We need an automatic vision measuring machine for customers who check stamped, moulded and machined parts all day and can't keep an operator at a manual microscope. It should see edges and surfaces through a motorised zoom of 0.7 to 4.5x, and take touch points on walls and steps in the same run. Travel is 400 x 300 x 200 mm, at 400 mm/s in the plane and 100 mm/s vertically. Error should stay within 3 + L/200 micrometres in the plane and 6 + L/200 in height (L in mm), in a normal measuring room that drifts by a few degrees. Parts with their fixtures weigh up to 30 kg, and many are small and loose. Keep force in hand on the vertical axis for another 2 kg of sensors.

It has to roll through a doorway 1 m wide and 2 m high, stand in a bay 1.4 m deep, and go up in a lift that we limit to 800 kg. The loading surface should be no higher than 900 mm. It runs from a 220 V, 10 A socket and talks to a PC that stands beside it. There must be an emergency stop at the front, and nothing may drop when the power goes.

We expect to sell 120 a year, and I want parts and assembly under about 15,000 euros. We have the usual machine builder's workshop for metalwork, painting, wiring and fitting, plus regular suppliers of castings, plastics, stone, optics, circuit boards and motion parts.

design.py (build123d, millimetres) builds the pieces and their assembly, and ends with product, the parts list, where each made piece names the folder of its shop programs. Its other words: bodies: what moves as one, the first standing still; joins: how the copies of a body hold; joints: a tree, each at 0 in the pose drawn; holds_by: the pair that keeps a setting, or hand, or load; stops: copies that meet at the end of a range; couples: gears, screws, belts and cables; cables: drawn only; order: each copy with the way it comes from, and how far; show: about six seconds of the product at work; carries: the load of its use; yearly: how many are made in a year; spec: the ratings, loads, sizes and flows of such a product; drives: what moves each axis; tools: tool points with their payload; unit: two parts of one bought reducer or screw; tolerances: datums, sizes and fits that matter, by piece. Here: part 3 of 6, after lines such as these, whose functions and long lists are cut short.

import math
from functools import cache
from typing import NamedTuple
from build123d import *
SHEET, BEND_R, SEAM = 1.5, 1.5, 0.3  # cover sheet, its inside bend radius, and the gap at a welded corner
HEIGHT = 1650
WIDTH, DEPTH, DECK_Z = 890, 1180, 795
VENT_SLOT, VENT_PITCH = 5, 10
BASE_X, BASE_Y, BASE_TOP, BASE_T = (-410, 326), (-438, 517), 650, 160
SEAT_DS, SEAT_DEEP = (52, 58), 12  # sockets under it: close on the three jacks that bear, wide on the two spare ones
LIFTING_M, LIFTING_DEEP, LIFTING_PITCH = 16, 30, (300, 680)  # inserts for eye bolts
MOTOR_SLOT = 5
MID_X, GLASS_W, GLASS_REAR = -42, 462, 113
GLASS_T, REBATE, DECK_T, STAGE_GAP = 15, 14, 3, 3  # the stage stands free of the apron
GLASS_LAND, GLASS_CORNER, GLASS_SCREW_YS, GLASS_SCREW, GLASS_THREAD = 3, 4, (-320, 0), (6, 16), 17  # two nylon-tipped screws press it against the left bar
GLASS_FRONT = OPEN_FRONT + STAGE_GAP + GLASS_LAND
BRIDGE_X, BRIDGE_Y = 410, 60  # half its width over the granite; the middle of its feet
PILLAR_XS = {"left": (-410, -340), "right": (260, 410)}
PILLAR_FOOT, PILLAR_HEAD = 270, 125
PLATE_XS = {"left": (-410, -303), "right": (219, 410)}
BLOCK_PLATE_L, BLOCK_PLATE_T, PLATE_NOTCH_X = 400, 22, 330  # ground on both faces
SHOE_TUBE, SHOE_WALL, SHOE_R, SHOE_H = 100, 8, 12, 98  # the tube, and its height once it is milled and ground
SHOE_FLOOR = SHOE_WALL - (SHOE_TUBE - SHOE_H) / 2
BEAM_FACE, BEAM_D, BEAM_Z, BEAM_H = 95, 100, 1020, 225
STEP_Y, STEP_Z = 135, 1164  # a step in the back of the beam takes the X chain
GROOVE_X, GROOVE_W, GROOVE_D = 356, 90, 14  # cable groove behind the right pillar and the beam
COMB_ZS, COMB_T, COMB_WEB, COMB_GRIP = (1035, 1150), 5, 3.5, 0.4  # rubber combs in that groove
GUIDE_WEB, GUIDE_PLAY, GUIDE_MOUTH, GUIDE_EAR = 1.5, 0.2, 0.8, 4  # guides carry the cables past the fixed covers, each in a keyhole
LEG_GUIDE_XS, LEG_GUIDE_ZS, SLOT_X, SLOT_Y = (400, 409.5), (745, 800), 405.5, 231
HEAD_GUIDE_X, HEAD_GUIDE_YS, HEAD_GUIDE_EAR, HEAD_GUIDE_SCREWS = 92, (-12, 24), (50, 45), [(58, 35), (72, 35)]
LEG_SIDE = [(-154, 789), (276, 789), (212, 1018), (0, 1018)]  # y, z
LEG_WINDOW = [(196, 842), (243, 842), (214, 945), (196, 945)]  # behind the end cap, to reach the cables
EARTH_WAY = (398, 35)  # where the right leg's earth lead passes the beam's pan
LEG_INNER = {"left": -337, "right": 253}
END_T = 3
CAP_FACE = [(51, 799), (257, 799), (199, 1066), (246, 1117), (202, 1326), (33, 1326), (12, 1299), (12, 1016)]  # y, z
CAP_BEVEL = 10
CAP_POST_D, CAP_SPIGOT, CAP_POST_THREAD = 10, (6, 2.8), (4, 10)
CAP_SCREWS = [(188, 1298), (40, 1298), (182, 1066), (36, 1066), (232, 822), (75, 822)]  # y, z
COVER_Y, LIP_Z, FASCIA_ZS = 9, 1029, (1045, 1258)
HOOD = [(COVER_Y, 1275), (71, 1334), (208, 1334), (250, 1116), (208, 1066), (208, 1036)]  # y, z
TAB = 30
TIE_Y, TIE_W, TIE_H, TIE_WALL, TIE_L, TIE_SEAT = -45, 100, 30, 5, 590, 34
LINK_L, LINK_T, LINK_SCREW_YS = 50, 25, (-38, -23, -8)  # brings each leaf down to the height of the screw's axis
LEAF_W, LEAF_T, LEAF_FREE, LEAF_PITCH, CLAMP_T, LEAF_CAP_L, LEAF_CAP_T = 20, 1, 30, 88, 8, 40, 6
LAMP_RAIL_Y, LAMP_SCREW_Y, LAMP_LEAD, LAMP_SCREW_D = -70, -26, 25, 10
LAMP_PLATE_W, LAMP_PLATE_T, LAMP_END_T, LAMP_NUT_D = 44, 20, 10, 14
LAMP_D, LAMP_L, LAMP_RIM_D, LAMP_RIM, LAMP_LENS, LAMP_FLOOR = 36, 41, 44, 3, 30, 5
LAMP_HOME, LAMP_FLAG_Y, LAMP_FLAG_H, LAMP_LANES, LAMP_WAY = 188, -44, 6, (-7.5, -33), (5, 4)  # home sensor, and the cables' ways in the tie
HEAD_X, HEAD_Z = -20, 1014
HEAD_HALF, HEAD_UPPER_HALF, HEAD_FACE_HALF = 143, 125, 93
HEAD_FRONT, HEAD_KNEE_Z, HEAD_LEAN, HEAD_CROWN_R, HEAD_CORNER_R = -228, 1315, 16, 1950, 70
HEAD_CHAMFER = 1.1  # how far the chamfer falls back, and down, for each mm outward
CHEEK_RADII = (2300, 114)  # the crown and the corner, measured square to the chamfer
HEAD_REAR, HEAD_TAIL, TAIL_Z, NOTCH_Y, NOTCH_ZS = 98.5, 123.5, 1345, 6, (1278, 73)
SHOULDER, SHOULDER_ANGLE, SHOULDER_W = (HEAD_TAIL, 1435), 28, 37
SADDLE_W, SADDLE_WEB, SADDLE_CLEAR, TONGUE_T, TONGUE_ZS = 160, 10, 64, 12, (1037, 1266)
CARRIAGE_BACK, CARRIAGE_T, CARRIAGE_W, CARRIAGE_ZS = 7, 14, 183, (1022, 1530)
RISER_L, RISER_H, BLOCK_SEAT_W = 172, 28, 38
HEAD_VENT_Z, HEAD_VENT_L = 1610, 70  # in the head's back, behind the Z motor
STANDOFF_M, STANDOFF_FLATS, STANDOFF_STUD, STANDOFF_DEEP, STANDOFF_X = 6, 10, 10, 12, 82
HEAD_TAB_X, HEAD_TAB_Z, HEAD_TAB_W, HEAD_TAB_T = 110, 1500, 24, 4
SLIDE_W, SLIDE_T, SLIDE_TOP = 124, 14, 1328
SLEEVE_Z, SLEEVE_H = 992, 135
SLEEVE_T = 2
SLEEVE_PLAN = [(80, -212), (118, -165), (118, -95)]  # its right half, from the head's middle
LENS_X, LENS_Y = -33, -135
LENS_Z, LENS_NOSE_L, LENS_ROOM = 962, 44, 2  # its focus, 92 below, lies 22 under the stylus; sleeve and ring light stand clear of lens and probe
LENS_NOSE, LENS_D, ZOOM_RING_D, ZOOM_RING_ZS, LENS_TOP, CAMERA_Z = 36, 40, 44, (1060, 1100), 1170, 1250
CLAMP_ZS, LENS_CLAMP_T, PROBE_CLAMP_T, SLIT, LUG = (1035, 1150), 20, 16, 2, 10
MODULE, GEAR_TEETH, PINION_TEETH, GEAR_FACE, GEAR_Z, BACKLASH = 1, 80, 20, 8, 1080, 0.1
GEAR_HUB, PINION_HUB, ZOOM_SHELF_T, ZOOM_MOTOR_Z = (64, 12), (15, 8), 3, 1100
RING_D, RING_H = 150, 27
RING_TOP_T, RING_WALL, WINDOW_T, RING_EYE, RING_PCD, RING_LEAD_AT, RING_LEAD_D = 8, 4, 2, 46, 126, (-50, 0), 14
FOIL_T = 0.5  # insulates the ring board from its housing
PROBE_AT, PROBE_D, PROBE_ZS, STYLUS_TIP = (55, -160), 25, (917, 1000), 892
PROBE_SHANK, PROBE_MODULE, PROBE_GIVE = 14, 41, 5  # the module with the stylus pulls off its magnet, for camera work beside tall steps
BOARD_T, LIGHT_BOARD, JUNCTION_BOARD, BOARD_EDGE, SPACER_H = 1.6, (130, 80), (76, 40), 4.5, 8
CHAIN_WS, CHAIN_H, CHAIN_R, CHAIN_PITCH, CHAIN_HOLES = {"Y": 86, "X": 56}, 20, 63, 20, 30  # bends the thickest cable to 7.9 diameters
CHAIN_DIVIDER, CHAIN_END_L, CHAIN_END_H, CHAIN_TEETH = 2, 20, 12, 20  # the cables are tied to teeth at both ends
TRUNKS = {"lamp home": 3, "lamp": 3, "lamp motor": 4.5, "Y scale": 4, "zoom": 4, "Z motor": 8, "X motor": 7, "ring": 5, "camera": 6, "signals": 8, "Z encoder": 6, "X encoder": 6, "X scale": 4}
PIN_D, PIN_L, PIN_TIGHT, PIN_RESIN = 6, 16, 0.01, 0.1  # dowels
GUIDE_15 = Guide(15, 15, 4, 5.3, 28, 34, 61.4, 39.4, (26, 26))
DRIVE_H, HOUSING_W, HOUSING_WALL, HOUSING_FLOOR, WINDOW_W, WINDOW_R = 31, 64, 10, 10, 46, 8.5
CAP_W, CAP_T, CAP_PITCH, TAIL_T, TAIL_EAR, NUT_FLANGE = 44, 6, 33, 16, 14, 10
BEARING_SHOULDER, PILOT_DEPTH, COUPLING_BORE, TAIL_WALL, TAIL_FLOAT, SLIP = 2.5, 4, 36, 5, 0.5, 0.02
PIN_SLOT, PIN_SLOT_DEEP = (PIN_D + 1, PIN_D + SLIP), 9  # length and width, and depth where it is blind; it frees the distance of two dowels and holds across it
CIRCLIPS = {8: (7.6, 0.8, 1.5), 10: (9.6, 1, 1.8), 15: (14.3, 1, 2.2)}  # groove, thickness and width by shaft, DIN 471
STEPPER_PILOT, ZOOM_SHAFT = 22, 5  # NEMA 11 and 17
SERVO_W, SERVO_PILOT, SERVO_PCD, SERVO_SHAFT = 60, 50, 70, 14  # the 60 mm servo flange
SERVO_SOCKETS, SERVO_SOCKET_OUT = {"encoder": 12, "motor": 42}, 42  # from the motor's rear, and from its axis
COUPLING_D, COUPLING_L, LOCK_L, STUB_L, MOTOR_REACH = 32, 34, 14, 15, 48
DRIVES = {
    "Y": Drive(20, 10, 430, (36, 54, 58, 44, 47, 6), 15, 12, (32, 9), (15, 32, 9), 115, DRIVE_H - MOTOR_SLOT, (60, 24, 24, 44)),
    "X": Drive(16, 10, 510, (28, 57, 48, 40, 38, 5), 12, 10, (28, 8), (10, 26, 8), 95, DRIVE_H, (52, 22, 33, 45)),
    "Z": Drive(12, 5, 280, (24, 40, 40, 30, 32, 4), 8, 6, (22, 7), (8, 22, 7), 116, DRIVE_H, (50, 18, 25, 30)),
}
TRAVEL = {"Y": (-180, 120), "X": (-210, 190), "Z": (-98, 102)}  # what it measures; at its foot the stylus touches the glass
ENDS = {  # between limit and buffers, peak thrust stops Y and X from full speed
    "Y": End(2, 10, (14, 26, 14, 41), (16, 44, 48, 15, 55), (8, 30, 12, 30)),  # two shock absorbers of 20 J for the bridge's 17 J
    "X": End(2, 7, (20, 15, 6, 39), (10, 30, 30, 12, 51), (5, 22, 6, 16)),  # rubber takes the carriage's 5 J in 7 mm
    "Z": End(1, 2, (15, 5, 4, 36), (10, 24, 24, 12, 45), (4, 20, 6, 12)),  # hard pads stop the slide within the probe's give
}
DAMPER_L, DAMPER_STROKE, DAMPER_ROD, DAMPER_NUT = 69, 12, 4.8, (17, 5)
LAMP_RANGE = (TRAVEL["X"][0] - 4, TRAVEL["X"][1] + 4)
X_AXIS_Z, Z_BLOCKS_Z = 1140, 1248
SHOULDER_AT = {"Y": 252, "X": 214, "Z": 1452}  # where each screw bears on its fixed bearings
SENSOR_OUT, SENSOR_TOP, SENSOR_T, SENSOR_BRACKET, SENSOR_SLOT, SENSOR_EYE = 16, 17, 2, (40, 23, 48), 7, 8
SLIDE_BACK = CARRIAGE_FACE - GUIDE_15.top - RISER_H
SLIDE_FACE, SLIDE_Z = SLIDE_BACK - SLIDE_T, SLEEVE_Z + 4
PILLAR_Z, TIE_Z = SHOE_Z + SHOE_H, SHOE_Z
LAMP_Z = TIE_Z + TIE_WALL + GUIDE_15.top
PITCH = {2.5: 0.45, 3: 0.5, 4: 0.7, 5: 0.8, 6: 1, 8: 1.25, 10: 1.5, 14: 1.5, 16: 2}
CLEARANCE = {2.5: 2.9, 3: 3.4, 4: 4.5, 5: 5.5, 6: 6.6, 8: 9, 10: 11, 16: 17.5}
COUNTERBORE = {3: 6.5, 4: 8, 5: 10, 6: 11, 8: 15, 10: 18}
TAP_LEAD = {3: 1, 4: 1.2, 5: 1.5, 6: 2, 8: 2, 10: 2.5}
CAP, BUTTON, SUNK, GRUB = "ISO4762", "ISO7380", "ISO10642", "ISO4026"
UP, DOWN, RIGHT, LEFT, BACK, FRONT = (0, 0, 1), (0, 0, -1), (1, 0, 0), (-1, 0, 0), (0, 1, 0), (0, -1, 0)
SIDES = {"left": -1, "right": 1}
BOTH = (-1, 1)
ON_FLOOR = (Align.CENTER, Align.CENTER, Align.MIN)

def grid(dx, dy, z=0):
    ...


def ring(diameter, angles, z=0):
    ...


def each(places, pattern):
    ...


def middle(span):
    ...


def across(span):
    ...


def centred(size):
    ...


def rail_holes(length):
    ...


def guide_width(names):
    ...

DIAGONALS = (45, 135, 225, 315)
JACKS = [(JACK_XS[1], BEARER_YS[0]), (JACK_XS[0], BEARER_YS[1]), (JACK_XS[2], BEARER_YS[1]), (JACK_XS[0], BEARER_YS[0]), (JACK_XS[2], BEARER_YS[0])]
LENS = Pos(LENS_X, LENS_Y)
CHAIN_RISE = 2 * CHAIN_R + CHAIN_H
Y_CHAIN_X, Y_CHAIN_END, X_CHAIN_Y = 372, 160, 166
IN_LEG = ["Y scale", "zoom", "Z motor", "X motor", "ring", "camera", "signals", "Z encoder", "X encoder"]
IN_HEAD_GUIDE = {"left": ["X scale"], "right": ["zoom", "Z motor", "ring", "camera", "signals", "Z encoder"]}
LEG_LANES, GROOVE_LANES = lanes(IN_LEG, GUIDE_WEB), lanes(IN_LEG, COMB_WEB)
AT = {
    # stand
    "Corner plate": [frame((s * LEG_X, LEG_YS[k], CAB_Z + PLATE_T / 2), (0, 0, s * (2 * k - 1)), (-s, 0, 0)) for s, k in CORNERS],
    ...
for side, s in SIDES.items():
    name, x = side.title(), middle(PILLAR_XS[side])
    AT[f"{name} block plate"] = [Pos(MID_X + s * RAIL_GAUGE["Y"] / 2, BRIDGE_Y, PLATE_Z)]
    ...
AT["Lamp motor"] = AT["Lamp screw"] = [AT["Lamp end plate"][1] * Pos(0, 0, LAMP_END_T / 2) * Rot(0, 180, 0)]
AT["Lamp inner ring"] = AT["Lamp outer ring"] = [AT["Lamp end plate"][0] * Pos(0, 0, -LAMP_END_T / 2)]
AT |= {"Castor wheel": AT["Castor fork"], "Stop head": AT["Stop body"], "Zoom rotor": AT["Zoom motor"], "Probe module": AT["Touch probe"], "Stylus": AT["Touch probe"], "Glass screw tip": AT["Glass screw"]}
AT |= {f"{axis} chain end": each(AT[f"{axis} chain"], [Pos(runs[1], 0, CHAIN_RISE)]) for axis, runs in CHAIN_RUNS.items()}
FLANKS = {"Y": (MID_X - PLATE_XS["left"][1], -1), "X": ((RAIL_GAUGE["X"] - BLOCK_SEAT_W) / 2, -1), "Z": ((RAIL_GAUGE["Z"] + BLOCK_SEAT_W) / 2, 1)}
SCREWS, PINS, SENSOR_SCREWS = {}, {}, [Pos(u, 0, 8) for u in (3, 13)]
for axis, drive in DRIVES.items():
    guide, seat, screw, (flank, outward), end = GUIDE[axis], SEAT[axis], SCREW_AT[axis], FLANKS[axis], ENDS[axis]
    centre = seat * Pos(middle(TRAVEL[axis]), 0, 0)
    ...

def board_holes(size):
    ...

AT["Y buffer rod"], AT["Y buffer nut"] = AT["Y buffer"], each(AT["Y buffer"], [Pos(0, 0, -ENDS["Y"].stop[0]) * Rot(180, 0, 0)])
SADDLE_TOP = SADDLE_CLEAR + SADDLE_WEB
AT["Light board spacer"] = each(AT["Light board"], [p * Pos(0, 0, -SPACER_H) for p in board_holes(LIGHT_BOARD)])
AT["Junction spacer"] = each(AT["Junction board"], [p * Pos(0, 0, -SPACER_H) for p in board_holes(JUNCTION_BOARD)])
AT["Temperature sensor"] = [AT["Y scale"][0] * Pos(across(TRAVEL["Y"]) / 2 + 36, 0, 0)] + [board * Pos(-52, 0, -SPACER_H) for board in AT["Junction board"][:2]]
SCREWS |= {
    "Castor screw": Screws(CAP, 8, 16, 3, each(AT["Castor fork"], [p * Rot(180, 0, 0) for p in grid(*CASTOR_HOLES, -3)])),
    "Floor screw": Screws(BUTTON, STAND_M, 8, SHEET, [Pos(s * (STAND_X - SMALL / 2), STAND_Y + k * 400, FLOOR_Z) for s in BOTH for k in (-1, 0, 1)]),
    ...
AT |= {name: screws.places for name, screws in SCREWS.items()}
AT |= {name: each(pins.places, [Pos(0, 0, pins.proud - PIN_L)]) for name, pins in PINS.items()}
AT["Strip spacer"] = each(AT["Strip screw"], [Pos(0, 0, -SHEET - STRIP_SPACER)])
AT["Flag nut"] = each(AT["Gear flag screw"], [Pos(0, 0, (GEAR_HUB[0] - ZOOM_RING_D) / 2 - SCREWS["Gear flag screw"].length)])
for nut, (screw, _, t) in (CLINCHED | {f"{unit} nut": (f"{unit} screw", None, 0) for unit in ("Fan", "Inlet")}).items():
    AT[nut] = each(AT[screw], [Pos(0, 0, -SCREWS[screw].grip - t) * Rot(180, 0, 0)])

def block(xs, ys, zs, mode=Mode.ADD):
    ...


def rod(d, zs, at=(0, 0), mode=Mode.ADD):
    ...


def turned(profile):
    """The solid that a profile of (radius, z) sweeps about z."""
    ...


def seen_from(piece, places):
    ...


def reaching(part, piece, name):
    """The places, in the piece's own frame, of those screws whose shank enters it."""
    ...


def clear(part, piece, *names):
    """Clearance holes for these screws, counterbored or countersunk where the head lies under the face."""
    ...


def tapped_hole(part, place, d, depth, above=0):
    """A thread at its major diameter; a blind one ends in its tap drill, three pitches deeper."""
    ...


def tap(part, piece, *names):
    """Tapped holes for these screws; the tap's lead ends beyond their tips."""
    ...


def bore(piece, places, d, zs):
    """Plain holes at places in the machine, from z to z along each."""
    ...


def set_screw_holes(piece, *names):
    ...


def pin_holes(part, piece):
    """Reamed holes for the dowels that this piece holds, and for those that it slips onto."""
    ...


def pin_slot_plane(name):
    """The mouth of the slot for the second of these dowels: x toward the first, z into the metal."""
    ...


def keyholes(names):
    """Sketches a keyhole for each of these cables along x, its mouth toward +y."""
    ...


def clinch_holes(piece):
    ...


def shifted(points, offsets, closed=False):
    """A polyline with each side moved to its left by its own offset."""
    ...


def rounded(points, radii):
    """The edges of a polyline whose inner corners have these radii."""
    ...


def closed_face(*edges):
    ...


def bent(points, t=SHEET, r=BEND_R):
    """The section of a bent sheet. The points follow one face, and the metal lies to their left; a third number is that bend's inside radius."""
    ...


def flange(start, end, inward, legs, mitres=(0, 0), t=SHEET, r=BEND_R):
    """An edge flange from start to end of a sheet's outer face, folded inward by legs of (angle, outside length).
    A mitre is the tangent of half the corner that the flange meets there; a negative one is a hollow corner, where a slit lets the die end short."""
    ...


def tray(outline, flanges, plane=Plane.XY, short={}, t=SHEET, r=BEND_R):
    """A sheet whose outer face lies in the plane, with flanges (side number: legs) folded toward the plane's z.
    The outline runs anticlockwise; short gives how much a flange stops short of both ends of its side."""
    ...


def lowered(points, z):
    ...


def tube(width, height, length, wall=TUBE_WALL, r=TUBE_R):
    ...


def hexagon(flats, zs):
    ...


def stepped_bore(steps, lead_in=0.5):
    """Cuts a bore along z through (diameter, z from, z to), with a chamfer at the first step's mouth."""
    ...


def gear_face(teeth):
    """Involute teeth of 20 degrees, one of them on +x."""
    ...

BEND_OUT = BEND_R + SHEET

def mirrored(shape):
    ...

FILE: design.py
# ---------------------------------------------------------------- bridge

def make_block_plate(side):
    name = f"{side.title()} block plate"
    xs = [x - AT[name][0].position.X for x in PLATE_XS[side]]
    with BuildPart() as plate:
        block(xs, centred(BLOCK_PLATE_L), (0, BLOCK_PLATE_T))
        if side == "right":  # the cables rise past this corner
            with BuildSketch():
                with Locations((PLATE_NOTCH_X - AT[name][0].position.X, PILLAR_FOOT / 2)):
                    RectangleRounded(BLOCK_PLATE_L, BLOCK_PLATE_L, 10, align=Align.MIN)
            extrude(amount=BLOCK_PLATE_T, mode=Mode.SUBTRACT)
        clear(plate, name, "Y block screw", "Shoe screw")
        tap(plate, name, "Tie screw", "Y bracket screw", "Y chain end screw")
        pin_holes(plate, name)
    return plate.part


def make_shoe(side):
    """A tube under each pillar, ground on top and bottom: the channel's cover strip runs through it."""
    name, width = f"{side.title()} shoe", across(PILLAR_XS[side])
    with BuildPart() as shoe:
        tube(width, SHOE_TUBE, PILLAR_FOOT, SHOE_WALL, SHOE_R)
        Box(width, SHOE_H, PILLAR_FOOT, mode=Mode.INTERSECT)
        clear(shoe, name, "Pillar screw")
        bore(name, AT["Pillar screw"], 16, (SHOE_H / 2, SHOE_H))  # for the driver
        tap(shoe, name, "Shoe screw", "Leg guide screw")
        pin_holes(shoe, name)
        with BuildSketch(pin_slot_plane(f"{name} pin")):
            SlotOverall(*PIN_SLOT)
        extrude(amount=SHOE_FLOOR, mode=Mode.SUBTRACT)
    return shoe.part


def make_link_block():
    with BuildPart() as link:
        Box(LEAF_W, LINK_L, LINK_T, align=ON_FLOOR)
        clear(link, "Link block", "Leaf screw")
    return link.part


def make_cross_tie():
    with BuildPart() as tie:
        block(centred(TIE_L), centred(TIE_W), (0, TIE_H))
        block(centred(TIE_L), centred(TIE_W - 2 * TIE_WALL), (TIE_WALL, TIE_H), Mode.SUBTRACT)
        clear(tie, "Cross tie", "Tie screw", "Leaf screw", "Lamp end screw")
        tap(tie, "Cross tie", "Lamp rail screw", "Lamp sensor screw")
    return tie.part


def make_nut_leaf():
    with BuildPart() as leaf:
        block(centred(LEAF_W), (-LINK_L, LEAF_FREE + LEAF_CAP_L), (0, LEAF_T))
        fillet(leaf.edges().filter_by(Axis.Z), 3)
        clear(leaf, "Nut leaf", "Leaf screw", "Y nut housing screw")
    return leaf.part


def make_leaf_clamp():
    with BuildPart() as clamp:
        with BuildSketch():
            RectangleRounded(LEAF_W, LINK_L, 3)
        extrude(amount=CLAMP_T)
        tap(clamp, "Leaf clamp", "Leaf screw")
    return clamp.part


def make_leaf_cap():
    with BuildPart() as cap:
        with BuildSketch():
            RectangleRounded(LEAF_W, LEAF_CAP_L, 3)
        extrude(amount=LEAF_CAP_T)
        clear(cap, "Leaf cap", "Y nut housing screw")
    return cap.part


def make_lamp_end_plate():
    """Takes the motor's spigot at one end of the lead screw, and its bearing at the other; z runs along the screw."""
    floor = TIE_Z + TIE_WALL - LAMP_Z - LAMP_PLATE_T / 2
    near, far = [TIE_Y - LAMP_SCREW_Y + u for u in centred(TIE_W - 2 * TIE_WALL - 2)]
    with BuildPart() as plate:
        with BuildSketch():
            Polygon((near, floor), (far, floor), (far, 21), (-21, 21), (near, -10), align=None)
        extrude(amount=LAMP_END_T / 2, both=True)
        stepped_bore([(STEPPER_PILOT, -LAMP_END_T / 2, LAMP_END_T / 2)])
        with Locations(*grid(31, 31, -LAMP_END_T / 2)):  # NEMA 17
            rod(CLEARANCE[3], (0, LAMP_END_T), mode=Mode.SUBTRACT)
            rod(COUNTERBORE[3], (0, LAMP_END_T - SCREWS["Lamp motor screw"].grip), mode=Mode.SUBTRACT)
        for y in (LAMP_FLAG_Y, LAMP_LANES[0]):  # for the cables of home sensor and lamp
            rod(LAMP_WAY[0], centred(LAMP_END_T), (y - LAMP_SCREW_Y, floor + LAMP_WAY[1]), Mode.SUBTRACT)
        tap(plate, "Lamp end plate", "Lamp end screw")
    return plate.part


def make_lamp_carriage():
    with BuildPart() as carriage:
        block(centred(LAMP_PLATE_W), (-LAMP_D / 2 - 7, LAMP_SCREW_Y - LENS_Y + 16), (0, LAMP_PLATE_T))
        stepped_bore([(LAMP_D, LAMP_PLATE_T, 0)])
        bore("Lamp carriage", AT["Lamp nut"], LAMP_NUT_D, (-LAMP_PLATE_W, 0))
        clear(carriage, "Lamp carriage", "Lamp block screw")
        tap(carriage, "Lamp carriage", "Lamp nut screw", "Lamp flag screw")
        set_screw_holes("Lamp carriage", "Lamp set screw")
    return carriage.part


LAMP_LEAD_HOLE, LAMP_LEAD_AT = 3.4, (0, -12)  # beside the LED
BARREL_OUTSIDE = [(LAMP_D - 2, -LAMP_L), (LAMP_D - 0.04, 1 - LAMP_L), (LAMP_D - 0.04, 0), (LAMP_RIM_D, 0), (LAMP_RIM_D, LAMP_RIM)]  # diameter, z
BARREL_INSIDE = [(LAMP_LENS + 0.2, LAMP_RIM), (LAMP_LENS + 0.2, 0), (LAMP_LENS - 2, 0), (LAMP_LENS - 2, LAMP_FLOOR - LAMP_L)]


def make_lamp_barrel():
    with BuildPart() as barrel:
        add(turned([(d / 2, z) for d, z in [(0, -LAMP_L), *BARREL_OUTSIDE, *BARREL_INSIDE, (0, LAMP_FLOOR - LAMP_L)]]))
        rod(LAMP_LEAD_HOLE, (-LAMP_L, LAMP_FLOOR - LAMP_L), LAMP_LEAD_AT, Mode.SUBTRACT)
    return barrel.part


def make_leg_cover(side):
    depth = BRIDGE_X - SIDES[side] * LEG_INNER[side]
    outline = lowered(LEG_SIDE, DECK_Z)
    with BuildPart() as cover:
        tray(outline, {1: [(90, depth)], 3: [(90, depth)]}, Plane.YZ)
        if side == "left":
            mirror(about=Plane.YZ, mode=Mode.REPLACE)
    return cover.part


def post_holes(piece):
    bore(piece, AT["Cap post"][:len(CAP_SCREWS)], CAP_SPIGOT[0] + 0.2, (-END_T, 0))


def make_leg_plate():
    with BuildPart() as plate:
        with BuildSketch(Plane.YZ):
            Polygon(*lowered(LEG_SIDE, DECK_Z), align=None)
        extrude(amount=END_T / 2, both=True)
        with BuildSketch(Plane.YZ) as window:
            Polygon(*lowered(LEG_WINDOW, DECK_Z), align=None)
            fillet(window.vertices(), 6)
        extrude(amount=END_T / 2, both=True, mode=Mode.SUBTRACT)
        clear(plate, "Leg plate", "Leg screw")
        post_holes("Leg plate")
    return plate.part


CAP_OUTLINE = shifted(CAP_FACE, [0] + [-CAP_BEVEL] * (len(CAP_FACE) - 1), closed=True)


def make_beam_end_plate():
    (front, _), foot = CAP_OUTLINE[7], LEG_SIDE[2][1] + 0.5
    with BuildPart() as plate:
        with BuildSketch(Plane.YZ):
            Polygon(*lowered([(front, foot), (HOOD[-1][0] + 2, foot), *[(round(y), round(z)) for y, z in CAP_OUTLINE[2:7]]], BEAM_Z), align=None)
        extrude(amount=END_T / 2, both=True)
        clear(plate, "Beam end plate", "End plate screw", "Fascia screw", "Hood screw")
        post_holes("Beam end plate")
    return plate.part


CAP_DEPTH = WIDTH / 2 - BRIDGE_X - END_T
POST_L = CAP_DEPTH - SHEET


def make_cap_post():
    with BuildPart() as post:
        rod(CAP_POST_D, (0, POST_L))
        rod(CAP_SPIGOT[0], (-CAP_SPIGOT[1], 0))
        add(tapped_hole(post, Pos(0, 0, POST_L), *CAP_POST_THREAD), mode=Mode.SUBTRACT)
    return post.part


@cache
def make_left_end_cap():
    bevel = CAP_BEVEL * math.sqrt(2)
    walled = {k: [(45, bevel), (45, CAP_DEPTH - CAP_BEVEL)] for k in (4, 5, 6, 7)}
    with BuildPart() as cap:
        tray(lowered(CAP_FACE, BEAM_Z), {k: [(45, bevel - 1.15)] for k in (1, 2, 3)} | walled, Plane.YZ)
        clear(cap, "Left end cap", "End cap screw")
    return cap.part


def make_right_end_cap():
    return mirrored(make_left_end_cap())


def make_cap_rim():
    """Closes the back of an end cap, whose hollow corner can't be folded from the cap's own blank."""
    line = lowered(CAP_OUTLINE[1:5], BEAM_Z)
    top = Vector(line[3]) + (Vector(line[2]) - Vector(line[3])).normalized() * 2
    with BuildPart() as rim:
        extrude(Plane.YZ * bent([*line[:3], tuple(top)[:2]]), amount=(CAP_DEPTH - CAP_BEVEL) / 2, both=True)
    return rim.part


def make_cable_comb():
    """Grips each cable in a keyhole."""
    with BuildPart() as comb:
        with BuildSketch():
            Rectangle(GROOVE_W, GROOVE_D)
            for name, lane in GROOVE_LANES.items():
                with Locations((lane, 0)):
                    Circle((TRUNKS[name] - COMB_GRIP) / 2, mode=Mode.SUBTRACT)
                    Rectangle(TRUNKS[name] / 2, GROOVE_D, align=(Align.CENTER, Align.MIN), mode=Mode.SUBTRACT)
        extrude(amount=COMB_T)
    return comb.part


def make_leg_guide():
    """Screwed to the right shoe; it carries the cables through the slot beside the strip."""
    xs, half, height = [x - SLOT_X for x in LEG_GUIDE_XS], guide_width(IN_LEG) / 2, across(LEG_GUIDE_ZS)
    shoe_x, shoe_y, ear_h = BRIDGE_X - SLOT_X, BRIDGE_Y + PILLAR_FOOT / 2 - SLOT_Y, LEG_SIDE[0][1] - 4 - LEG_GUIDE_ZS[0]
    with BuildPart() as guide:
        block(xs, (shoe_y, half), (0, height))
        block((shoe_x, shoe_x + GUIDE_EAR), (shoe_y - 24, shoe_y), (0, ear_h))
        block((xs[0], shoe_x + GUIDE_EAR), (shoe_y, GUIDE_WEB - half), (0, ear_h))
        extrude(Plane((0, 0, height), x_dir=BACK, z_dir=DOWN) * keyholes(IN_LEG), amount=height, mode=Mode.SUBTRACT)
        clear(guide, "Leg guide", "Leg guide screw")
    return guide.part


def make_beam_pan():
    rear = HOOD[-1][0] - SHEET
    with BuildPart() as pan:
        extrude(Plane.YZ * bent([(COVER_Y, LIP_Z - BEAM_Z), (COVER_Y, -SHEET), (rear, -SHEET), (rear, HOOD[-2][1] - BEAM_Z - 8)]), amount=BRIDGE_X, both=True)
        for side, s in SIDES.items():  # notches for the pillars
            inner = min(PILLAR_XS[side], key=abs) - s
            block((inner, s * WIDTH), (BRIDGE_Y + PILLAR_FOOT / 2 - PILLAR_HEAD - 3, BEAM_FACE + BEAM_D + 1), (-SHEET, 0), Mode.SUBTRACT)
        rod(10, (-SHEET, 0), EARTH_WAY, Mode.SUBTRACT)
        clear(pan, "Beam pan", "Pan screw")
        clinch_holes("Beam pan")
    return pan.part


def make_beam_fascia():
    x, y = BRIDGE_X, across(FASCIA_ZS) / 2
    with BuildPart() as fascia:
        tray([(-x, -y), (x, -y), (x, y), (-x, y)], {0: [(90, 10)], 1: [(90, TAB)], 2: [(90, 10)], 3: [(90, TAB)]})
        clinch_holes("Beam fascia")
    return fascia.part


def make_beam_hood():
    line = lowered(HOOD, BEAM_Z)
    half, top = BRIDGE_X - BEND_OUT, line[1][1]
    with BuildPart() as hood:
        extrude(Plane.YZ * bent(line[::-1]), amount=half, both=True)
        for s in BOTH:
            ends = [(s * half, y, top) for y in (line[1][0] + 12, line[2][0] - 26)]
            add(flange(*ends[::-s], DOWN, [(90, TAB)]))
        clear(hood, "Beam hood", "Hood back screw")
        clinch_holes("Beam hood")
    return hood.part


# ---------------------------------------------------------------- carriage and head cover

def make_saddle():
    """x along the beam, y up, z off the beam's face. Its two tongues reach out through the gaps above and below the fascia."""
    low, high = [z - X_AXIS_Z for z in TONGUE_ZS]
    inner, front = FLANKS["X"][0], BEAM_FACE - CARRIAGE_BACK
    with BuildPart() as saddle:
        block(centred(SADDLE_W), (low - TONGUE_T / 2, high + TONGUE_T / 2), (GUIDE_15.top, SADDLE_TOP))
        block(centred(SADDLE_W), centred(2 * inner), (0, SADDLE_CLEAR), Mode.SUBTRACT)
        for y in (low, high):
            block(centred(SADDLE_W), (y - TONGUE_T / 2, y + TONGUE_T / 2), (SADDLE_TOP, front))
        clear(saddle, "Saddle", "X block screw", "X nut housing screw")
        tap(saddle, "Saddle", "Carriage screw", "X bracket screw", "Chain arm screw", "Head guide screw")
        pin_holes(saddle, "Saddle")
        with BuildSketch(pin_slot_plane("Carriage pin")):
            SlotOverall(*PIN_SLOT)
        extrude(amount=PIN_SLOT_DEEP, mode=Mode.SUBTRACT)
    return saddle.part


def make_chain_arm():
    top = STEP_Z + CHAIN_RISE + CHAIN_END_H - AT["Chain arm"][0].position.Z
    start = BEAM_FACE - SADDLE_TOP - 2
    with BuildPart() as arm:
        extrude(Plane.YZ * bent([(start, 0), (52, 0), (52 + top, top), (X_CHAIN_Y + CHAIN_WS["X"] / 2, top)], 2, 2), amount=18, both=True)
        clear(arm, "Chain arm", "Chain arm screw")
        clinch_holes("Chain arm")
    return arm.part


def make_head_guide(side):
    """Screwed to the saddle beside its upper tongue; it carries the cables through the gap between fascia and hood."""
    names, (front, rear), (ear_x, ear_y) = IN_HEAD_GUIDE[side], HEAD_GUIDE_YS, HEAD_GUIDE_EAR
    width, top = guide_width(names), TONGUE_T / 2
    with BuildPart() as guide:
        block((HEAD_GUIDE_X, HEAD_GUIDE_X + width), HEAD_GUIDE_YS, centred(TONGUE_T))
        block((SADDLE_W / 2 + 1, HEAD_GUIDE_X), (CARRIAGE_BACK + 1, ear_y), centred(TONGUE_T))
        block((ear_x, HEAD_GUIDE_X), (rear, ear_y), (top, top + GUIDE_EAR))
        extrude(Plane((HEAD_GUIDE_X + width / 2, rear, 0), x_dir=RIGHT, z_dir=FRONT) * keyholes(names), amount=rear - front, mode=Mode.SUBTRACT)
        clear(guide, "Right head guide", "Head guide screw")
        if side == "left":
            mirror(about=Plane.YZ, mode=Mode.REPLACE)
    return guide.part


def make_carriage_plate():
    """Of steel, like the saddle and its own rails, so that warmth doesn't bow it; ground on both faces."""
    with BuildPart() as plate:
        block(centred(across(CARRIAGE_ZS)), centred(CARRIAGE_W), (-CARRIAGE_T, 0))
        clear(plate, "Carriage plate", "Carriage screw")
        tap(plate, "Carriage plate", "Z rail screw", "Z stop screw", "Z limit screw", "Z housing screw", "Z tail screw", "Junction screw")
        add([tapped_hole(plate, p, STANDOFF_M, STANDOFF_STUD + TAP_LEAD[STANDOFF_M]) for p in seen_from("Carriage plate", AT["Side standoff"] + AT["Back standoff"] + AT["Tail standoff"])], mode=Mode.SUBTRACT)
        pin_holes(plate, "Carriage plate")
    return plate.part


HEAD_H = HEIGHT - HEAD_Z
HEAD_PROFILE = [(HEAD_FRONT, 0), (HEAD_FRONT, HEAD_KNEE_Z - HEAD_Z), (HEAD_FRONT + (HEIGHT - HEAD_KNEE_Z) * math.tan(math.radians(HEAD_LEAN)), HEAD_H), (HEAD_REAR, HEAD_H)]
CHAMFER_WAY = Vector(1, HEAD_CHAMFER, -HEAD_CHAMFER)
SHOULDER_PLANE = Plane((0, SHOULDER[0], SHOULDER[1] - HEAD_Z), x_dir=RIGHT, z_dir=(0, -math.cos(math.radians(SHOULDER_ANGLE)), -math.sin(math.radians(SHOULDER_ANGLE))))
SIDE_LINE = [(HEAD_HALF, -HEAD_H), (HEAD_HALF, 0), (HEAD_UPPER_HALF, SHOULDER_W), (HEAD_UPPER_HALF, HEAD_H)]
SHOULDER_TOP = SHOULDER[1] - HEAD_Z + (SHOULDER_W - (HEAD_TAIL - HEAD_REAR) * math.sin(math.radians(SHOULDER_ANGLE))) / math.cos(math.radians(SHOULDER_ANGLE))
HEAD_INSIDE = shifted(HEAD_PROFILE, [-SHEET] * 3)  # the five sheets meet at their inner edges, and the weld fills each crease
CREASE = 0.1


def make_head_face():
    radii = [None, HEAD_CROWN_R - SHEET, HEAD_CORNER_R - SHEET, None]
    with BuildPart() as face:
        extrude(Plane.YZ * bent([(*p, r) if r else p for p, r in zip(HEAD_PROFILE, radii)][::-1]), amount=HEAD_FACE_HALF, both=True)
    return face.part


@cache
def chamfer_sweep():
    """The face's profile, swept outward, back and down: its skin, and the room behind it."""
    square = Plane((HEAD_FACE_HALF, 0, 0), z_dir=CHAMFER_WAY)
    low, rear = -HEAD_H / 4, HEAD_REAR + HEAD_H / 4
    line = [(HEAD_INSIDE[0][0], low), *HEAD_INSIDE[1:3], (rear, HEAD_INSIDE[3][1]), (rear, low)]
    line = [tuple(square.to_local_coords(Vector(HEAD_FACE_HALF, y, z)))[:2] for y, z in line]
    edges, start, way = rounded(line[:4], CHEEK_RADII), Location(square.offset(-HEAD_H)), square.z_dir * 2 * HEAD_H
    return Shell.extrude(Wire(edges).moved(start), way), Solid.extrude(closed_face(*edges, *Wire.make_polygon([*line[3:], line[0]], False).edges()).moved(start), way)


@cache
def make_right_cheek():
    """The chamfer between face and side."""
    with BuildPart() as room:
        with BuildSketch(SHOULDER_PLANE):
            Polygon((HEAD_FACE_HALF, -HEAD_H), *shifted(SIDE_LINE, [SHEET] * 3), (HEAD_FACE_HALF, HEAD_H), align=None)
        extrude(amount=HEAD_H, both=True)
        block(centred(WIDTH), (-DEPTH, HEAD_REAR), (0, HEIGHT), Mode.INTERSECT)
    skin = Shell([patch for face in chamfer_sweep()[0].faces() for patch in (face & room.part).faces()])
    with BuildPart() as cheek:
        add(Solid.thicken(skin, math.copysign(SHEET, skin.faces()[0].normal_at().X)))
    return cheek.part


def make_left_cheek():
    return mirrored(make_right_cheek())


@cache
def make_right_head_side():
    def within(half):
        """What lies behind the chamfer, at a side this far from the middle."""
        plane = Plane.YZ.offset(half - SHEET + CREASE)
        return plane.to_local_coords((chamfer_sweep()[1] & Face.make_rect(4 * HEIGHT, 4 * HEIGHT, plane)).faces()[0])

    def crease(half, v):
        """Where the chamfer meets a crease of the shoulder."""
        a, b = [SHOULDER_PLANE.from_local_coords((0, v, w)) for w in (0, HEAD_H)]
        return min((tuple(p)[:2] for p in (Edge.make_line((a.Y, a.Z), (b.Y, b.Z)) & within(half)).vertices()))

    low, high = crease(HEAD_HALF, 0), crease(HEAD_UPPER_HALF, SHOULDER_W)
    tail, notch = (SHOULDER[0], SHOULDER[1] - HEAD_Z), NOTCH_ZS[0] - HEAD_Z
    with BuildSketch() as outline:
        add(within(HEAD_UPPER_HALF))
        Polygon(high, (HEAD_REAR, SHOULDER_TOP), (HEAD_REAR, HEAD_H), (HEAD_FRONT, HEAD_H), (HEAD_FRONT, high[1]), align=None, mode=Mode.INTERSECT)
        Polygon(low, tail, (HEAD_REAR, SHOULDER_TOP), high, align=None)
        add(within(HEAD_HALF) & Face(Wire.make_polygon([(HEAD_FRONT, 0), (NOTCH_Y - 19, 0), (NOTCH_Y, 12), (NOTCH_Y, notch), (NOTCH_ZS[1], TAIL_Z - HEAD_Z), (HEAD_TAIL, TAIL_Z - HEAD_Z), tail, low, (HEAD_FRONT, low[1])])))
    with BuildPart() as side:
        extrude(SHOULDER_PLANE * bent(SIDE_LINE), amount=HEAD_H, both=True)
        extrude(Plane.YZ * outline.sketch, amount=WIDTH, mode=Mode.INTERSECT)
        clear(side, "Right head side", "Head side screw")
    return side.part


def make_left_head_side():
    return mirrored(make_right_head_side())


def make_head_back():
    """Three panels; the middle one follows the shoulder, and narrows with it."""
    line = [(HEAD_TAIL, TAIL_Z - HEAD_Z), (HEAD_TAIL, SHOULDER[1] - HEAD_Z), (HEAD_REAR, SHOULDER_TOP), (HEAD_REAR, HEAD_H - 2)]
    foot, top = Vector(0, *line[1]), Vector(0, *line[2])
    lower, upper, step, run = HEAD_HALF - 3, HEAD_UPPER_HALF - 2, (HEAD_UPPER_HALF - HEAD_FACE_HALF) * HEAD_CHAMFER, (top - foot).length
    with BuildPart() as back:
        extrude(Plane.YZ * bent(line), amount=lower, both=True)
        with BuildSketch(Plane(foot, x_dir=RIGHT, z_dir=Vector(RIGHT).cross(top - foot))):
            Polygon((lower, 2), (lower, HEAD_H), (upper, HEAD_H), (upper, run - 4), align=None)
            mirror(about=Plane.YZ)
        extrude(amount=HEAD_H, both=True, mode=Mode.SUBTRACT)
        with BuildSketch(Plane.XZ):
            Polygon((upper, HEAD_H - step - 1), (upper, HEAD_H), (HEAD_FACE_HALF - 2, HEAD_H), (HEAD_FACE_HALF - 2, HEAD_H - 1), align=None)
            mirror(about=Plane.YZ)
        extrude(amount=-DEPTH, mode=Mode.SUBTRACT)
        with BuildSketch(Plane.XZ):
            with Locations((0, HEAD_VENT_Z - HEAD_Z)), GridLocations(HEAD_VENT_L + VENT_PITCH, VENT_PITCH, 2, 5):
                SlotOverall(HEAD_VENT_L, VENT_SLOT)
        extrude(amount=-DEPTH, mode=Mode.SUBTRACT)
        clear(back, "Head back", "Head back screw", "Head tab screw")
    return back.part


def make_head_tab():
    """Welded inside a side of the head cover; the head's back is screwed to it."""
    with BuildPart() as tab:
        block((-HEAD_TAB_W / 2, HEAD_UPPER_HALF - SHEET - HEAD_TAB_X), centred(HEAD_TAB_W), (0, HEAD_TAB_T))
        tap(tab, "Head tab", "Head tab screw")
    return tab.part


# ---------------------------------------------------------------- slide and optics

def make_riser():
    with BuildPart() as riser:
        Box(RISER_L, BLOCK_SEAT_W, RISER_H, align=ON_FLOOR)
        clear(riser, "Riser", "Z block screw")
        tap(riser, "Riser", "Slide screw", "Z bracket screw")
        pin_holes(riser, "Riser")
        add(riser.part.rotate(Axis.Z, 180), mode=Mode.INTERSECT)  # it serves on either side
    return riser.part


def make_slide_plate():
    with BuildPart() as plate:
        block(centred(SLIDE_TOP - SLIDE_Z), centred(SLIDE_W), (0, SLIDE_T))
        clear(plate, "Slide plate", "Slide screw", "Z nut housing screw", "Lens clamp screw", "Probe clamp screw", "Zoom bracket screw")
        tap(plate, "Slide plate", "Sleeve screw", "Junction screw", "Zoom sensor screw")
        pin_holes(plate, "Slide plate")
    return plate.part


def make_sleeve():
    rear = SLIDE_BACK + SLEEVE_T
    half = [*SLEEVE_PLAN, (SLIDE_W / 2 + 6, SLEEVE_PLAN[-1][1]), (SLIDE_W / 2, rear)]
    outline = half + [(-x, y) for x, y in half[::-1]]
    with BuildPart() as sleeve:
        tray(outline, {k: [(90, SLEEVE_H)] for k in (0, 1, 7, 8, 9)} | {4: [(90, 30)]}, t=SLEEVE_T, r=SLEEVE_T)
        clear(sleeve, "Sleeve", "Sleeve screw", "Ring light screw")
        for place, d in ((LENS, LENS_NOSE + 2 * LENS_ROOM), (Pos(*PROBE_AT), PROBE_D + 2 * LENS_ROOM), (LENS * Pos(*RING_LEAD_AT), RING_LEAD_D + 2)):
            bore("Sleeve", [place], d, (SLEEVE_Z, SLIDE_Z))
    return sleeve.part


def clamp_plan(corners):
    """A clamp's outline, from the right of its seat on the slide round to the left; a third number is that corner's radius."""
    return closed_face(*rounded(corners, [corner[2] for corner in corners[1:-1]]), Edge.make_line(corners[-1], corners[0]))


def split_clamp(part, piece, plan, d, t, seat_screw, pinch_screw):
    """A plate with a slit bore, and the screw that draws the slit shut."""
    extrude(plan, amount=t / 2, both=True)
    stepped_bore([(d + SLIP, t / 2, -t / 2)])
    block(centred(SLIT), (-2 * d, 0), centred(t), Mode.SUBTRACT)
    clear(part, piece, pinch_screw)
    tap(part, piece, pinch_screw, seat_screw)


def lens_clamp_plan():
    r = LENS_D / 2 + 7
    half = [(r, SLIDE_FACE - LENS_Y), (r, -r / 2 + 2, 6), (LUG, -r, 6), (LUG, -r - 14, 3)]
    return clamp_plan(half + [(-x, *rest) for x, *rest in half[::-1]])


def probe_clamp_plan():
    back, edge = SLIDE_FACE - PROBE_AT[1], HEAD_X + SLIDE_W / 2 - PROBE_AT[0]
    half = [(15, -6, 6), (LUG, -12, 6), (LUG, -26, 3)]
    return clamp_plan([(edge, back), (15, 10, 6), *half, *[(-x, y, r) for x, y, r in half[::-1]], (-15, 4, 6), (edge - 34, back)])


def make_lens_clamp():
    with BuildPart() as clamp:
        split_clamp(clamp, "Lens clamp", lens_clamp_plan(), LENS_D, LENS_CLAMP_T, "Lens clamp screw", "Lens pinch screw")
    return clamp.part


def make_probe_clamp():
    with BuildPart() as clamp:
        split_clamp(clamp, "Probe clamp", probe_clamp_plan(), PROBE_SHANK, PROBE_CLAMP_T, "Probe clamp screw", "Probe pinch screw")
    return clamp.part


def make_zoom_gear():
    with BuildPart() as gear:
        extrude(gear_face(GEAR_TEETH), amount=GEAR_FACE)
        rod(GEAR_HUB[0], (-GEAR_HUB[1], 0))
        stepped_bore([(ZOOM_RING_D + SLIP, -GEAR_HUB[1], GEAR_FACE)])
        set_screw_holes("Zoom gear", "Gear set screw", "Gear flag screw")
    return gear.part


def make_zoom_pinion():
    with BuildPart() as pinion:
        extrude(gear_face(PINION_TEETH), amount=GEAR_FACE)
        rod(PINION_HUB[0], (GEAR_FACE, GEAR_FACE + PINION_HUB[1]))
        rod(ZOOM_SHAFT, (0, GEAR_FACE + PINION_HUB[1]), mode=Mode.SUBTRACT)
        set_screw_holes("Zoom pinion", "Pinion set screw")
    return pinion.part


def make_zoom_bracket():
    back = SLIDE_FACE - LENS_Y
    with BuildPart() as bracket:
        extrude(Plane.YZ * bent([(-18, -ZOOM_SHELF_T), (back, -ZOOM_SHELF_T), (back, 34)], ZOOM_SHELF_T, 3), amount=18, both=True)
        rod(STEPPER_PILOT + 0.2, (-ZOOM_SHELF_T, 0), mode=Mode.SUBTRACT)  # NEMA 11
        clear(bracket, "Zoom bracket", "Zoom motor screw")
        tap(bracket, "Zoom bracket", "Zoom bracket screw")
    return bracket.part


RING_BORE = RING_D - 2 * RING_WALL
RING_OUTSIDE = [(RING_D - 2, 0), (RING_D, -1), (RING_D, 1 - RING_H), (RING_D - 2, -RING_H)]  # diameter, z
RING_INSIDE = [(RING_BORE + 3, -RING_H), (RING_BORE + 3, WINDOW_T - RING_H), (RING_BORE, WINDOW_T - RING_H), (RING_BORE, -RING_TOP_T), (LENS_NOSE + 2 * LENS_ROOM, -RING_TOP_T), (LENS_NOSE + 2 * LENS_ROOM, 0)]


def make_ring_light_body():
    with BuildPart() as body:
        add(turned([(d / 2, z) for d, z in RING_OUTSIDE + RING_INSIDE]))
        rod(RING_LEAD_D, (-RING_TOP_T, 0), RING_LEAD_AT, Mode.SUBTRACT)
        tap(body, "Ring light body", "Ring light screw", "Ring board screw")
    return body.part

def make_ring_window():
    with BuildPart() as window:
        with BuildSketch():
            Circle(RING_D / 2 - RING_WALL + 1.3)
            Circle(RING_EYE / 2, mode=Mode.SUBTRACT)
        extrude(amount=WINDOW_T)
    return window.part


def ring_disc():
    with BuildSketch(mode=Mode.PRIVATE) as disc:
        Circle(RING_D / 2 - RING_WALL - 1)
        Circle(LENS_NOSE / 2 + LENS_ROOM, mode=Mode.SUBTRACT)
        with Locations(*seen_from("Ring board", [p * Pos(0, 0, -BOARD_T) for p in AT["Ring board screw"]])):
            Circle(1.6, mode=Mode.SUBTRACT)
    return disc.sketch


def make_ring_foil():
    with BuildPart() as foil:
        extrude(ring_disc(), amount=FOIL_T)
        rod(RING_LEAD_D, (0, FOIL_T), RING_LEAD_AT, Mode.SUBTRACT)
    return foil.part


def make_ring_board():
    with BuildPart() as board:
        extrude(ring_disc(), amount=BOARD_T)
    return board.part


def make_board(size):
    with BuildPart() as board:
        with BuildSketch():
            Rectangle(*size)
            with Locations(*board_holes(size)):
                Circle(1.6, mode=Mode.SUBTRACT)
        extrude(amount=BOARD_T)
    return board.part


# ---------------------------------------------------------------- bought: granite, glass, guides, screws, motors

GRANITE_SCREWS = {
    "Granite base": [f"Y {k} screw" for k in ("rail", "stop", "limit", "housing", "tail")] + ["Tray screw", "Post screw"],
    "Left pillar": ["Pillar screw", "Leg screw", "Beam screw"],
    "Right pillar": ["Pillar screw", "Leg screw", "Beam screw"],
    "Granite beam": [f"X {k} screw" for k in ("rail", "stop", "limit", "housing", "tail", "chain")] + ["Pan screw", "End plate screw", "Junction screw"],
}
INSERTS = {piece: [] for piece in GRANITE_SCREWS}


def inserts(part, piece):
    """Steel inserts, which the granite works bonds in and taps."""
    INSERTS[piece][:], tools = [], []
    for name in GRANITE_SCREWS[piece]:
        _, d, length, grip, _ = SCREWS[name]
        for place in [p * Pos(0, 0, -grip) for p in reaching(part, piece, name)]:
            INSERTS[piece] += female(d, [place], length - grip + 3)
            tools.append(Solid.make_cylinder(d / 2, length - grip + 3, Plane.XY.rotated((180, 0, 0))).moved(place))
    add(tools, mode=Mode.SUBTRACT)
    pin_holes(part, piece)


def female(d, places, depth, pitch=None, male=False):
    point = lambda p: [round(v, 3) for v in p.position]
    return [{"male": male, "d": d, "pitch": pitch or PITCH[d], "from": point(p), "to": point(p * Pos(0, 0, -depth))} for p in places]


def male(d, z0, z1, pitch=None):
    return female(d, [Pos(0, 0, z0)], z0 - z1, pitch, True)


def make_granite_base():
    with BuildPart() as base:
        block(BASE_X, BASE_Y, (-BASE_T, 0))
        chamfer(base.edges(), 2)
        block([MID_X + u for u in centred(HOUSING_W + 6)], (SHOULDER_AT["Y"] - 10, BASE_Y[1]), (-MOTOR_SLOT, 0), Mode.SUBTRACT)
        for k, at in enumerate(JACKS):
            rod(SEAT_DS[k > 2], (-BASE_T, SEAT_DEEP - BASE_T), at, Mode.SUBTRACT)
        inserts(base, "Granite base")
        eyes = each([Pos(middle(BASE_X), middle(BASE_Y))], grid(*LIFTING_PITCH))
        with Locations(*eyes):
            rod(LIFTING_M, (-LIFTING_DEEP, 0), mode=Mode.SUBTRACT)
        INSERTS["Granite base"] += female(LIFTING_M, eyes, LIFTING_DEEP)
    return base.part


def cable_groove(x, rear, height):
    block([x + u for u in centred(GROOVE_W)], (rear - GROOVE_D, rear), (0, height), Mode.SUBTRACT)


def make_pillar(side):
    rear, height = PILLAR_FOOT / 2, BEAM_Z - PILLAR_Z
    with BuildPart() as pillar:
        with BuildSketch(Plane.YZ):
            Polygon((-rear, 0), (rear, 0), (rear, height), (rear - PILLAR_HEAD, height), (-rear, 25), align=None)
        extrude(amount=across(PILLAR_XS[side]) / 2, both=True)
        if side == "right":
            cable_groove(GROOVE_X - middle(PILLAR_XS[side]), rear, height)
        inserts(pillar, f"{side.title()} pillar")
    return pillar.part


def make_granite_beam():
    with BuildPart() as beam:
        block(centred(2 * BRIDGE_X), (0, BEAM_D), (0, BEAM_H))
        chamfer(beam.edges().filter_by(Axis.X), 2)
        block(centred(2 * BRIDGE_X), (STEP_Y - BEAM_FACE, BEAM_D), (STEP_Z - BEAM_Z, BEAM_H), Mode.SUBTRACT)
        cable_groove(GROOVE_X, BEAM_D, BEAM_H)
        clear(beam, "Granite beam", "Beam screw")
        inserts(beam, "Granite beam")
    return beam.part


def make_stage_glass():
    with BuildPart() as glass:
        Box(GLASS_W - 1, GLASS_REAR - GLASS_FRONT - 1, GLASS_T, align=ON_FLOOR)
        chamfer(glass.edges().filter_by(Axis.Z), GLASS_CORNER)
    return glass.part


NYLON_TIP, NYLON_OUT = 3, 1.6


def make_glass_screw():
    m, length = GLASS_SCREW
    with BuildPart() as screw:
        add(make_screw(GRUB, m, length - NYLON_OUT).moved(Pos(0, 0, length)))
        rod(NYLON_TIP, (0, NYLON_TIP), mode=Mode.SUBTRACT)
    return screw.part


def make_glass_screw_tip():
    with BuildPart() as tip:
        rod(NYLON_TIP, (0, NYLON_TIP))
    return tip.part


@cache
def make_pin():
    with BuildPart() as pin:
        rod(PIN_D, (0, PIN_L))
        chamfer(pin.edges().filter_by(GeomType.CIRCLE), 0.1 * PIN_D)
    return pin.part


def rail_bar(guide, length, play=0):
    w, n, h = guide.width / 2 + play, 0.365 * guide.width + play, guide.height
    half = [(w, -play), (w, 0.45 * h), (n, 0.58 * h), (n, 0.68 * h), (w, 0.8 * h), (w, 0.95 * h + play), (w - 0.05 * h, h + play)]
    return Solid.extrude(Face(Wire.make_polygon([(-length / 2, y, z) for y, z in half + [(-y, z) for y, z in half[::-1]]])), (length, 0, 0))


def make_rail(guide, length):
    with BuildPart() as rail:
        add(rail_bar(guide, length))
        with Locations(*[(u, 0, guide.height) for u in rail_holes(length)]):
            CounterBoreHole(0.575 * guide.screw, 0.95 * guide.screw, guide.sink)
    return rail.part


@cache
def make_guide_block(guide):
    with BuildPart() as carriage:
        block(centred(guide.steel_l), centred(guide.block_w), (4.5, guide.top))
        block(centred(guide.block_l), centred(guide.block_w - 1), (4.5, guide.top - 1))  # end caps with wipers
        add(rail_bar(guide, guide.block_l, 0.15), mode=Mode.SUBTRACT)
        with Locations(*grid(*guide.holes, guide.top)):
            rod(guide.screw, (-guide.screw - 1, 0), mode=Mode.SUBTRACT)
    return carriage.part


def make_ball_screw(drive):
    journal, (tail, _, width) = 2 * drive.bearing[1] + LOCK_L, drive.tail
    groove, slot = CIRCLIPS[tail][0], (drive.length + width, drive.length + width + CIRCLIPS[tail][1] + 0.1)
    with BuildPart() as screw:
        rod(drive.d, (0, drive.length))
        rod(drive.journal, (-journal, 0))
        rod(drive.stub, (-journal - STUB_L, -journal))
        rod(tail, (drive.length, slot[0]))
        rod(groove, slot)  # for the circlip
        rod(tail, (slot[1], slot[0] + 4))
    return screw.part


def make_ball_nut(drive):
    body, length, flange_d, flats, pcd, m = drive.nut
    with BuildPart() as nut:
        rod(flange_d, (-NUT_FLANGE, 0))
        block(centred(flange_d), centred(flats), (-NUT_FLANGE, 0), Mode.INTERSECT)
        rod(body, (0, length - NUT_FLANGE))
        rod(drive.d + 0.4, (-NUT_FLANGE, length), mode=Mode.SUBTRACT)
        with Locations(*ring(pcd, DIAGONALS)):
            rod(CLEARANCE[m], (-NUT_FLANGE, 0), mode=Mode.SUBTRACT)
    return nut.part


@cache
def make_sleeve_part(inside, outside, length):
    with BuildPart() as sleeve:
        rod(outside, (0, length))
        rod(inside, (0, length), mode=Mode.SUBTRACT)
    return sleeve.part


def make_inner_ring(d, outside, width):
    return make_sleeve_part(d, d + 0.32 * (outside - d), width)


def make_outer_ring(d, outside, width):
    return make_sleeve_part(d + 0.32 * (outside - d) + 0.6, outside, width)


def make_circlip(d):
    groove, t, width = CIRCLIPS[d]
    with BuildPart() as clip:
        add(make_sleeve_part(groove, groove + 2 * width, t))
        block(centred(2), (0, d), (0, t), Mode.SUBTRACT)
    return clip.part


def make_lock_nut(d):
    with BuildPart() as nut:
        rod(d + 4, (-5, 0))
        hexagon(d + 7, (1 - LOCK_L, -5))
        rod(d, (-LOCK_L, 0), mode=Mode.SUBTRACT)
    return nut.part


def make_coupling(axis):
    with BuildPart() as coupling:
        rod(COUPLING_D, (-COUPLING_L, 0))
        for z in (-13, -COUPLING_L + 12):  # the two diaphragms
            add(make_sleeve_part(COUPLING_D - 6, COUPLING_D, 1).moved(Pos(0, 0, z)), mode=Mode.SUBTRACT)
        rod(DRIVES[axis].stub, (-COUPLING_L / 2 + 1, 0), mode=Mode.SUBTRACT)
        rod(SERVO_SHAFT, (-COUPLING_L, -COUPLING_L / 2 + 1), mode=Mode.SUBTRACT)
        for zs in ((-11, 0), (-COUPLING_L, 11 - COUPLING_L)):  # slit hubs
            block((0, COUPLING_D), centred(1), zs, Mode.SUBTRACT)
        clear(coupling, f"{axis} coupling", f"{axis} coupling screw")
        tap(coupling, f"{axis} coupling", f"{axis} coupling screw")
    return coupling.part


def make_servo_stator(drive):
    with BuildPart() as motor:
        block(centred(SERVO_W), centred(SERVO_W), (-drive.motor_l, 0))
        chamfer(motor.edges().filter_by(Axis.Z), 2)
        with Locations(*ring(SERVO_PCD, DIAGONALS)):
            rod(CLEARANCE[5], (-8, 0), mode=Mode.SUBTRACT)
        with Locations(*grid(SERVO_W - 1, SERVO_W - 1)):  # corners relieved for the screws
            block(centred(20), centred(20), (-drive.motor_l, -8), Mode.SUBTRACT)
        rod(SERVO_PILOT - 0.03, (0, 3))
        rod(SERVO_SHAFT + 0.2, (-30, 3), mode=Mode.SUBTRACT)
        for z in SERVO_SOCKETS.values():
            block((-SERVO_SOCKET_OUT, 0), centred(16), [z - drive.motor_l + u for u in centred(18)])
    return motor.part


@cache
def make_servo_rotor():
    with BuildPart() as rotor:
        rod(SERVO_SHAFT, (-29.9, 30))
    return rotor.part


def make_stepper(side, length, pitch, d, tapped, shaft):
    with BuildPart() as motor:
        block(centred(side), centred(side), (-length, 0))
        chamfer(motor.edges().filter_by(Axis.Z), side / 14)
        rod(STEPPER_PILOT - 0.03, (0, 2))
        rod(shaft + 0.2, (-15, 2), mode=Mode.SUBTRACT)
        with Locations(*grid(pitch, pitch)):
            rod(d, (-tapped, 0), mode=Mode.SUBTRACT)
    return motor.part


LAMP_SCREW_L = across(LAMP_RANGE) + GUIDE_15.block_l + 2 * LAMP_END_T


def make_lamp_screw():
    with BuildPart() as screw:
        rod(LAMP_SCREW_D, (-14.9, LAMP_SCREW_L - 7))
        rod(8, (LAMP_SCREW_L - 7, LAMP_SCREW_L))
    return screw.part


def make_lamp_nut():
    with BuildPart() as nut:
        with BuildSketch():
            SlotOverall(28, 17)
            with Locations(*grid(21, 0)):
                Circle(CLEARANCE[3] / 2, mode=Mode.SUBTRACT)
        extrude(amount=4)
        rod(LAMP_NUT_D - 0.1, (-22, 0))
        rod(LAMP_SCREW_D + 0.2, (-22, 4), mode=Mode.SUBTRACT)
    return nut.part


def make_zoom_rotor():
    with BuildPart() as rotor:
        rod(ZOOM_SHAFT - 0.01, (-14.9, 20))
    return rotor.part


def make_buffer(axis):
    (d, reach, m, _), stud = ENDS[axis].buffer, ENDS[axis].stop[0]
    with BuildPart() as buffer:
        add(turned([(0, -stud), (m / 2, -stud), (m / 2, 0), (d / 2, 0), (d / 2 - reach / 15, reach), (0, reach)]))
    return buffer.part


DAMPER_NOSE = ENDS["Y"].buffer[1] - DAMPER_STROKE


def make_shock_absorber():
    with BuildPart() as body:
        rod(ENDS["Y"].buffer[0], (DAMPER_NOSE - DAMPER_L, DAMPER_NOSE))
        chamfer(body.edges().filter_by(GeomType.CIRCLE), 1)
        rod(DAMPER_ROD + 0.1, (DAMPER_NOSE - DAMPER_STROKE - 5, DAMPER_NOSE), mode=Mode.SUBTRACT)
    return body.part


def make_shock_absorber_rod():
    with BuildPart() as plunger:
        rod(DAMPER_ROD, (DAMPER_NOSE - 5, DAMPER_NOSE + DAMPER_STROKE))
    return plunger.part


# ---------------------------------------------------------------- bought: sensors and optics

def make_scale(axis):
    with BuildPart() as scale:
        Box(across(TRAVEL[axis]) + 50, 15, 3, align=ON_FLOOR)
    return scale.part


def make_temperature_sensor():
    with BuildPart() as sensor:
        Box(12, 8, 3, align=ON_FLOOR)
    return sensor.part


def make_read_head():
    with BuildPart() as head:
        block(centred(36), centred(13), (4 - SENSOR_TOP, 0))
        with Locations(*grid(24, 0)):
            rod(3, (-7, 0), mode=Mode.SUBTRACT)
    return head.part


def make_limit_sensor():
    with BuildPart() as sensor:
        block([u - SENSOR_EYE for u in centred(12)], centred(12), (0, SENSOR_TOP - 1.5))
        block((-SENSOR_EYE - 6, 18), centred(12), (0, 8))
        with Locations(*SENSOR_SCREWS):
            rod(CLEARANCE[4], (-8, 0), mode=Mode.SUBTRACT)
    return sensor.part
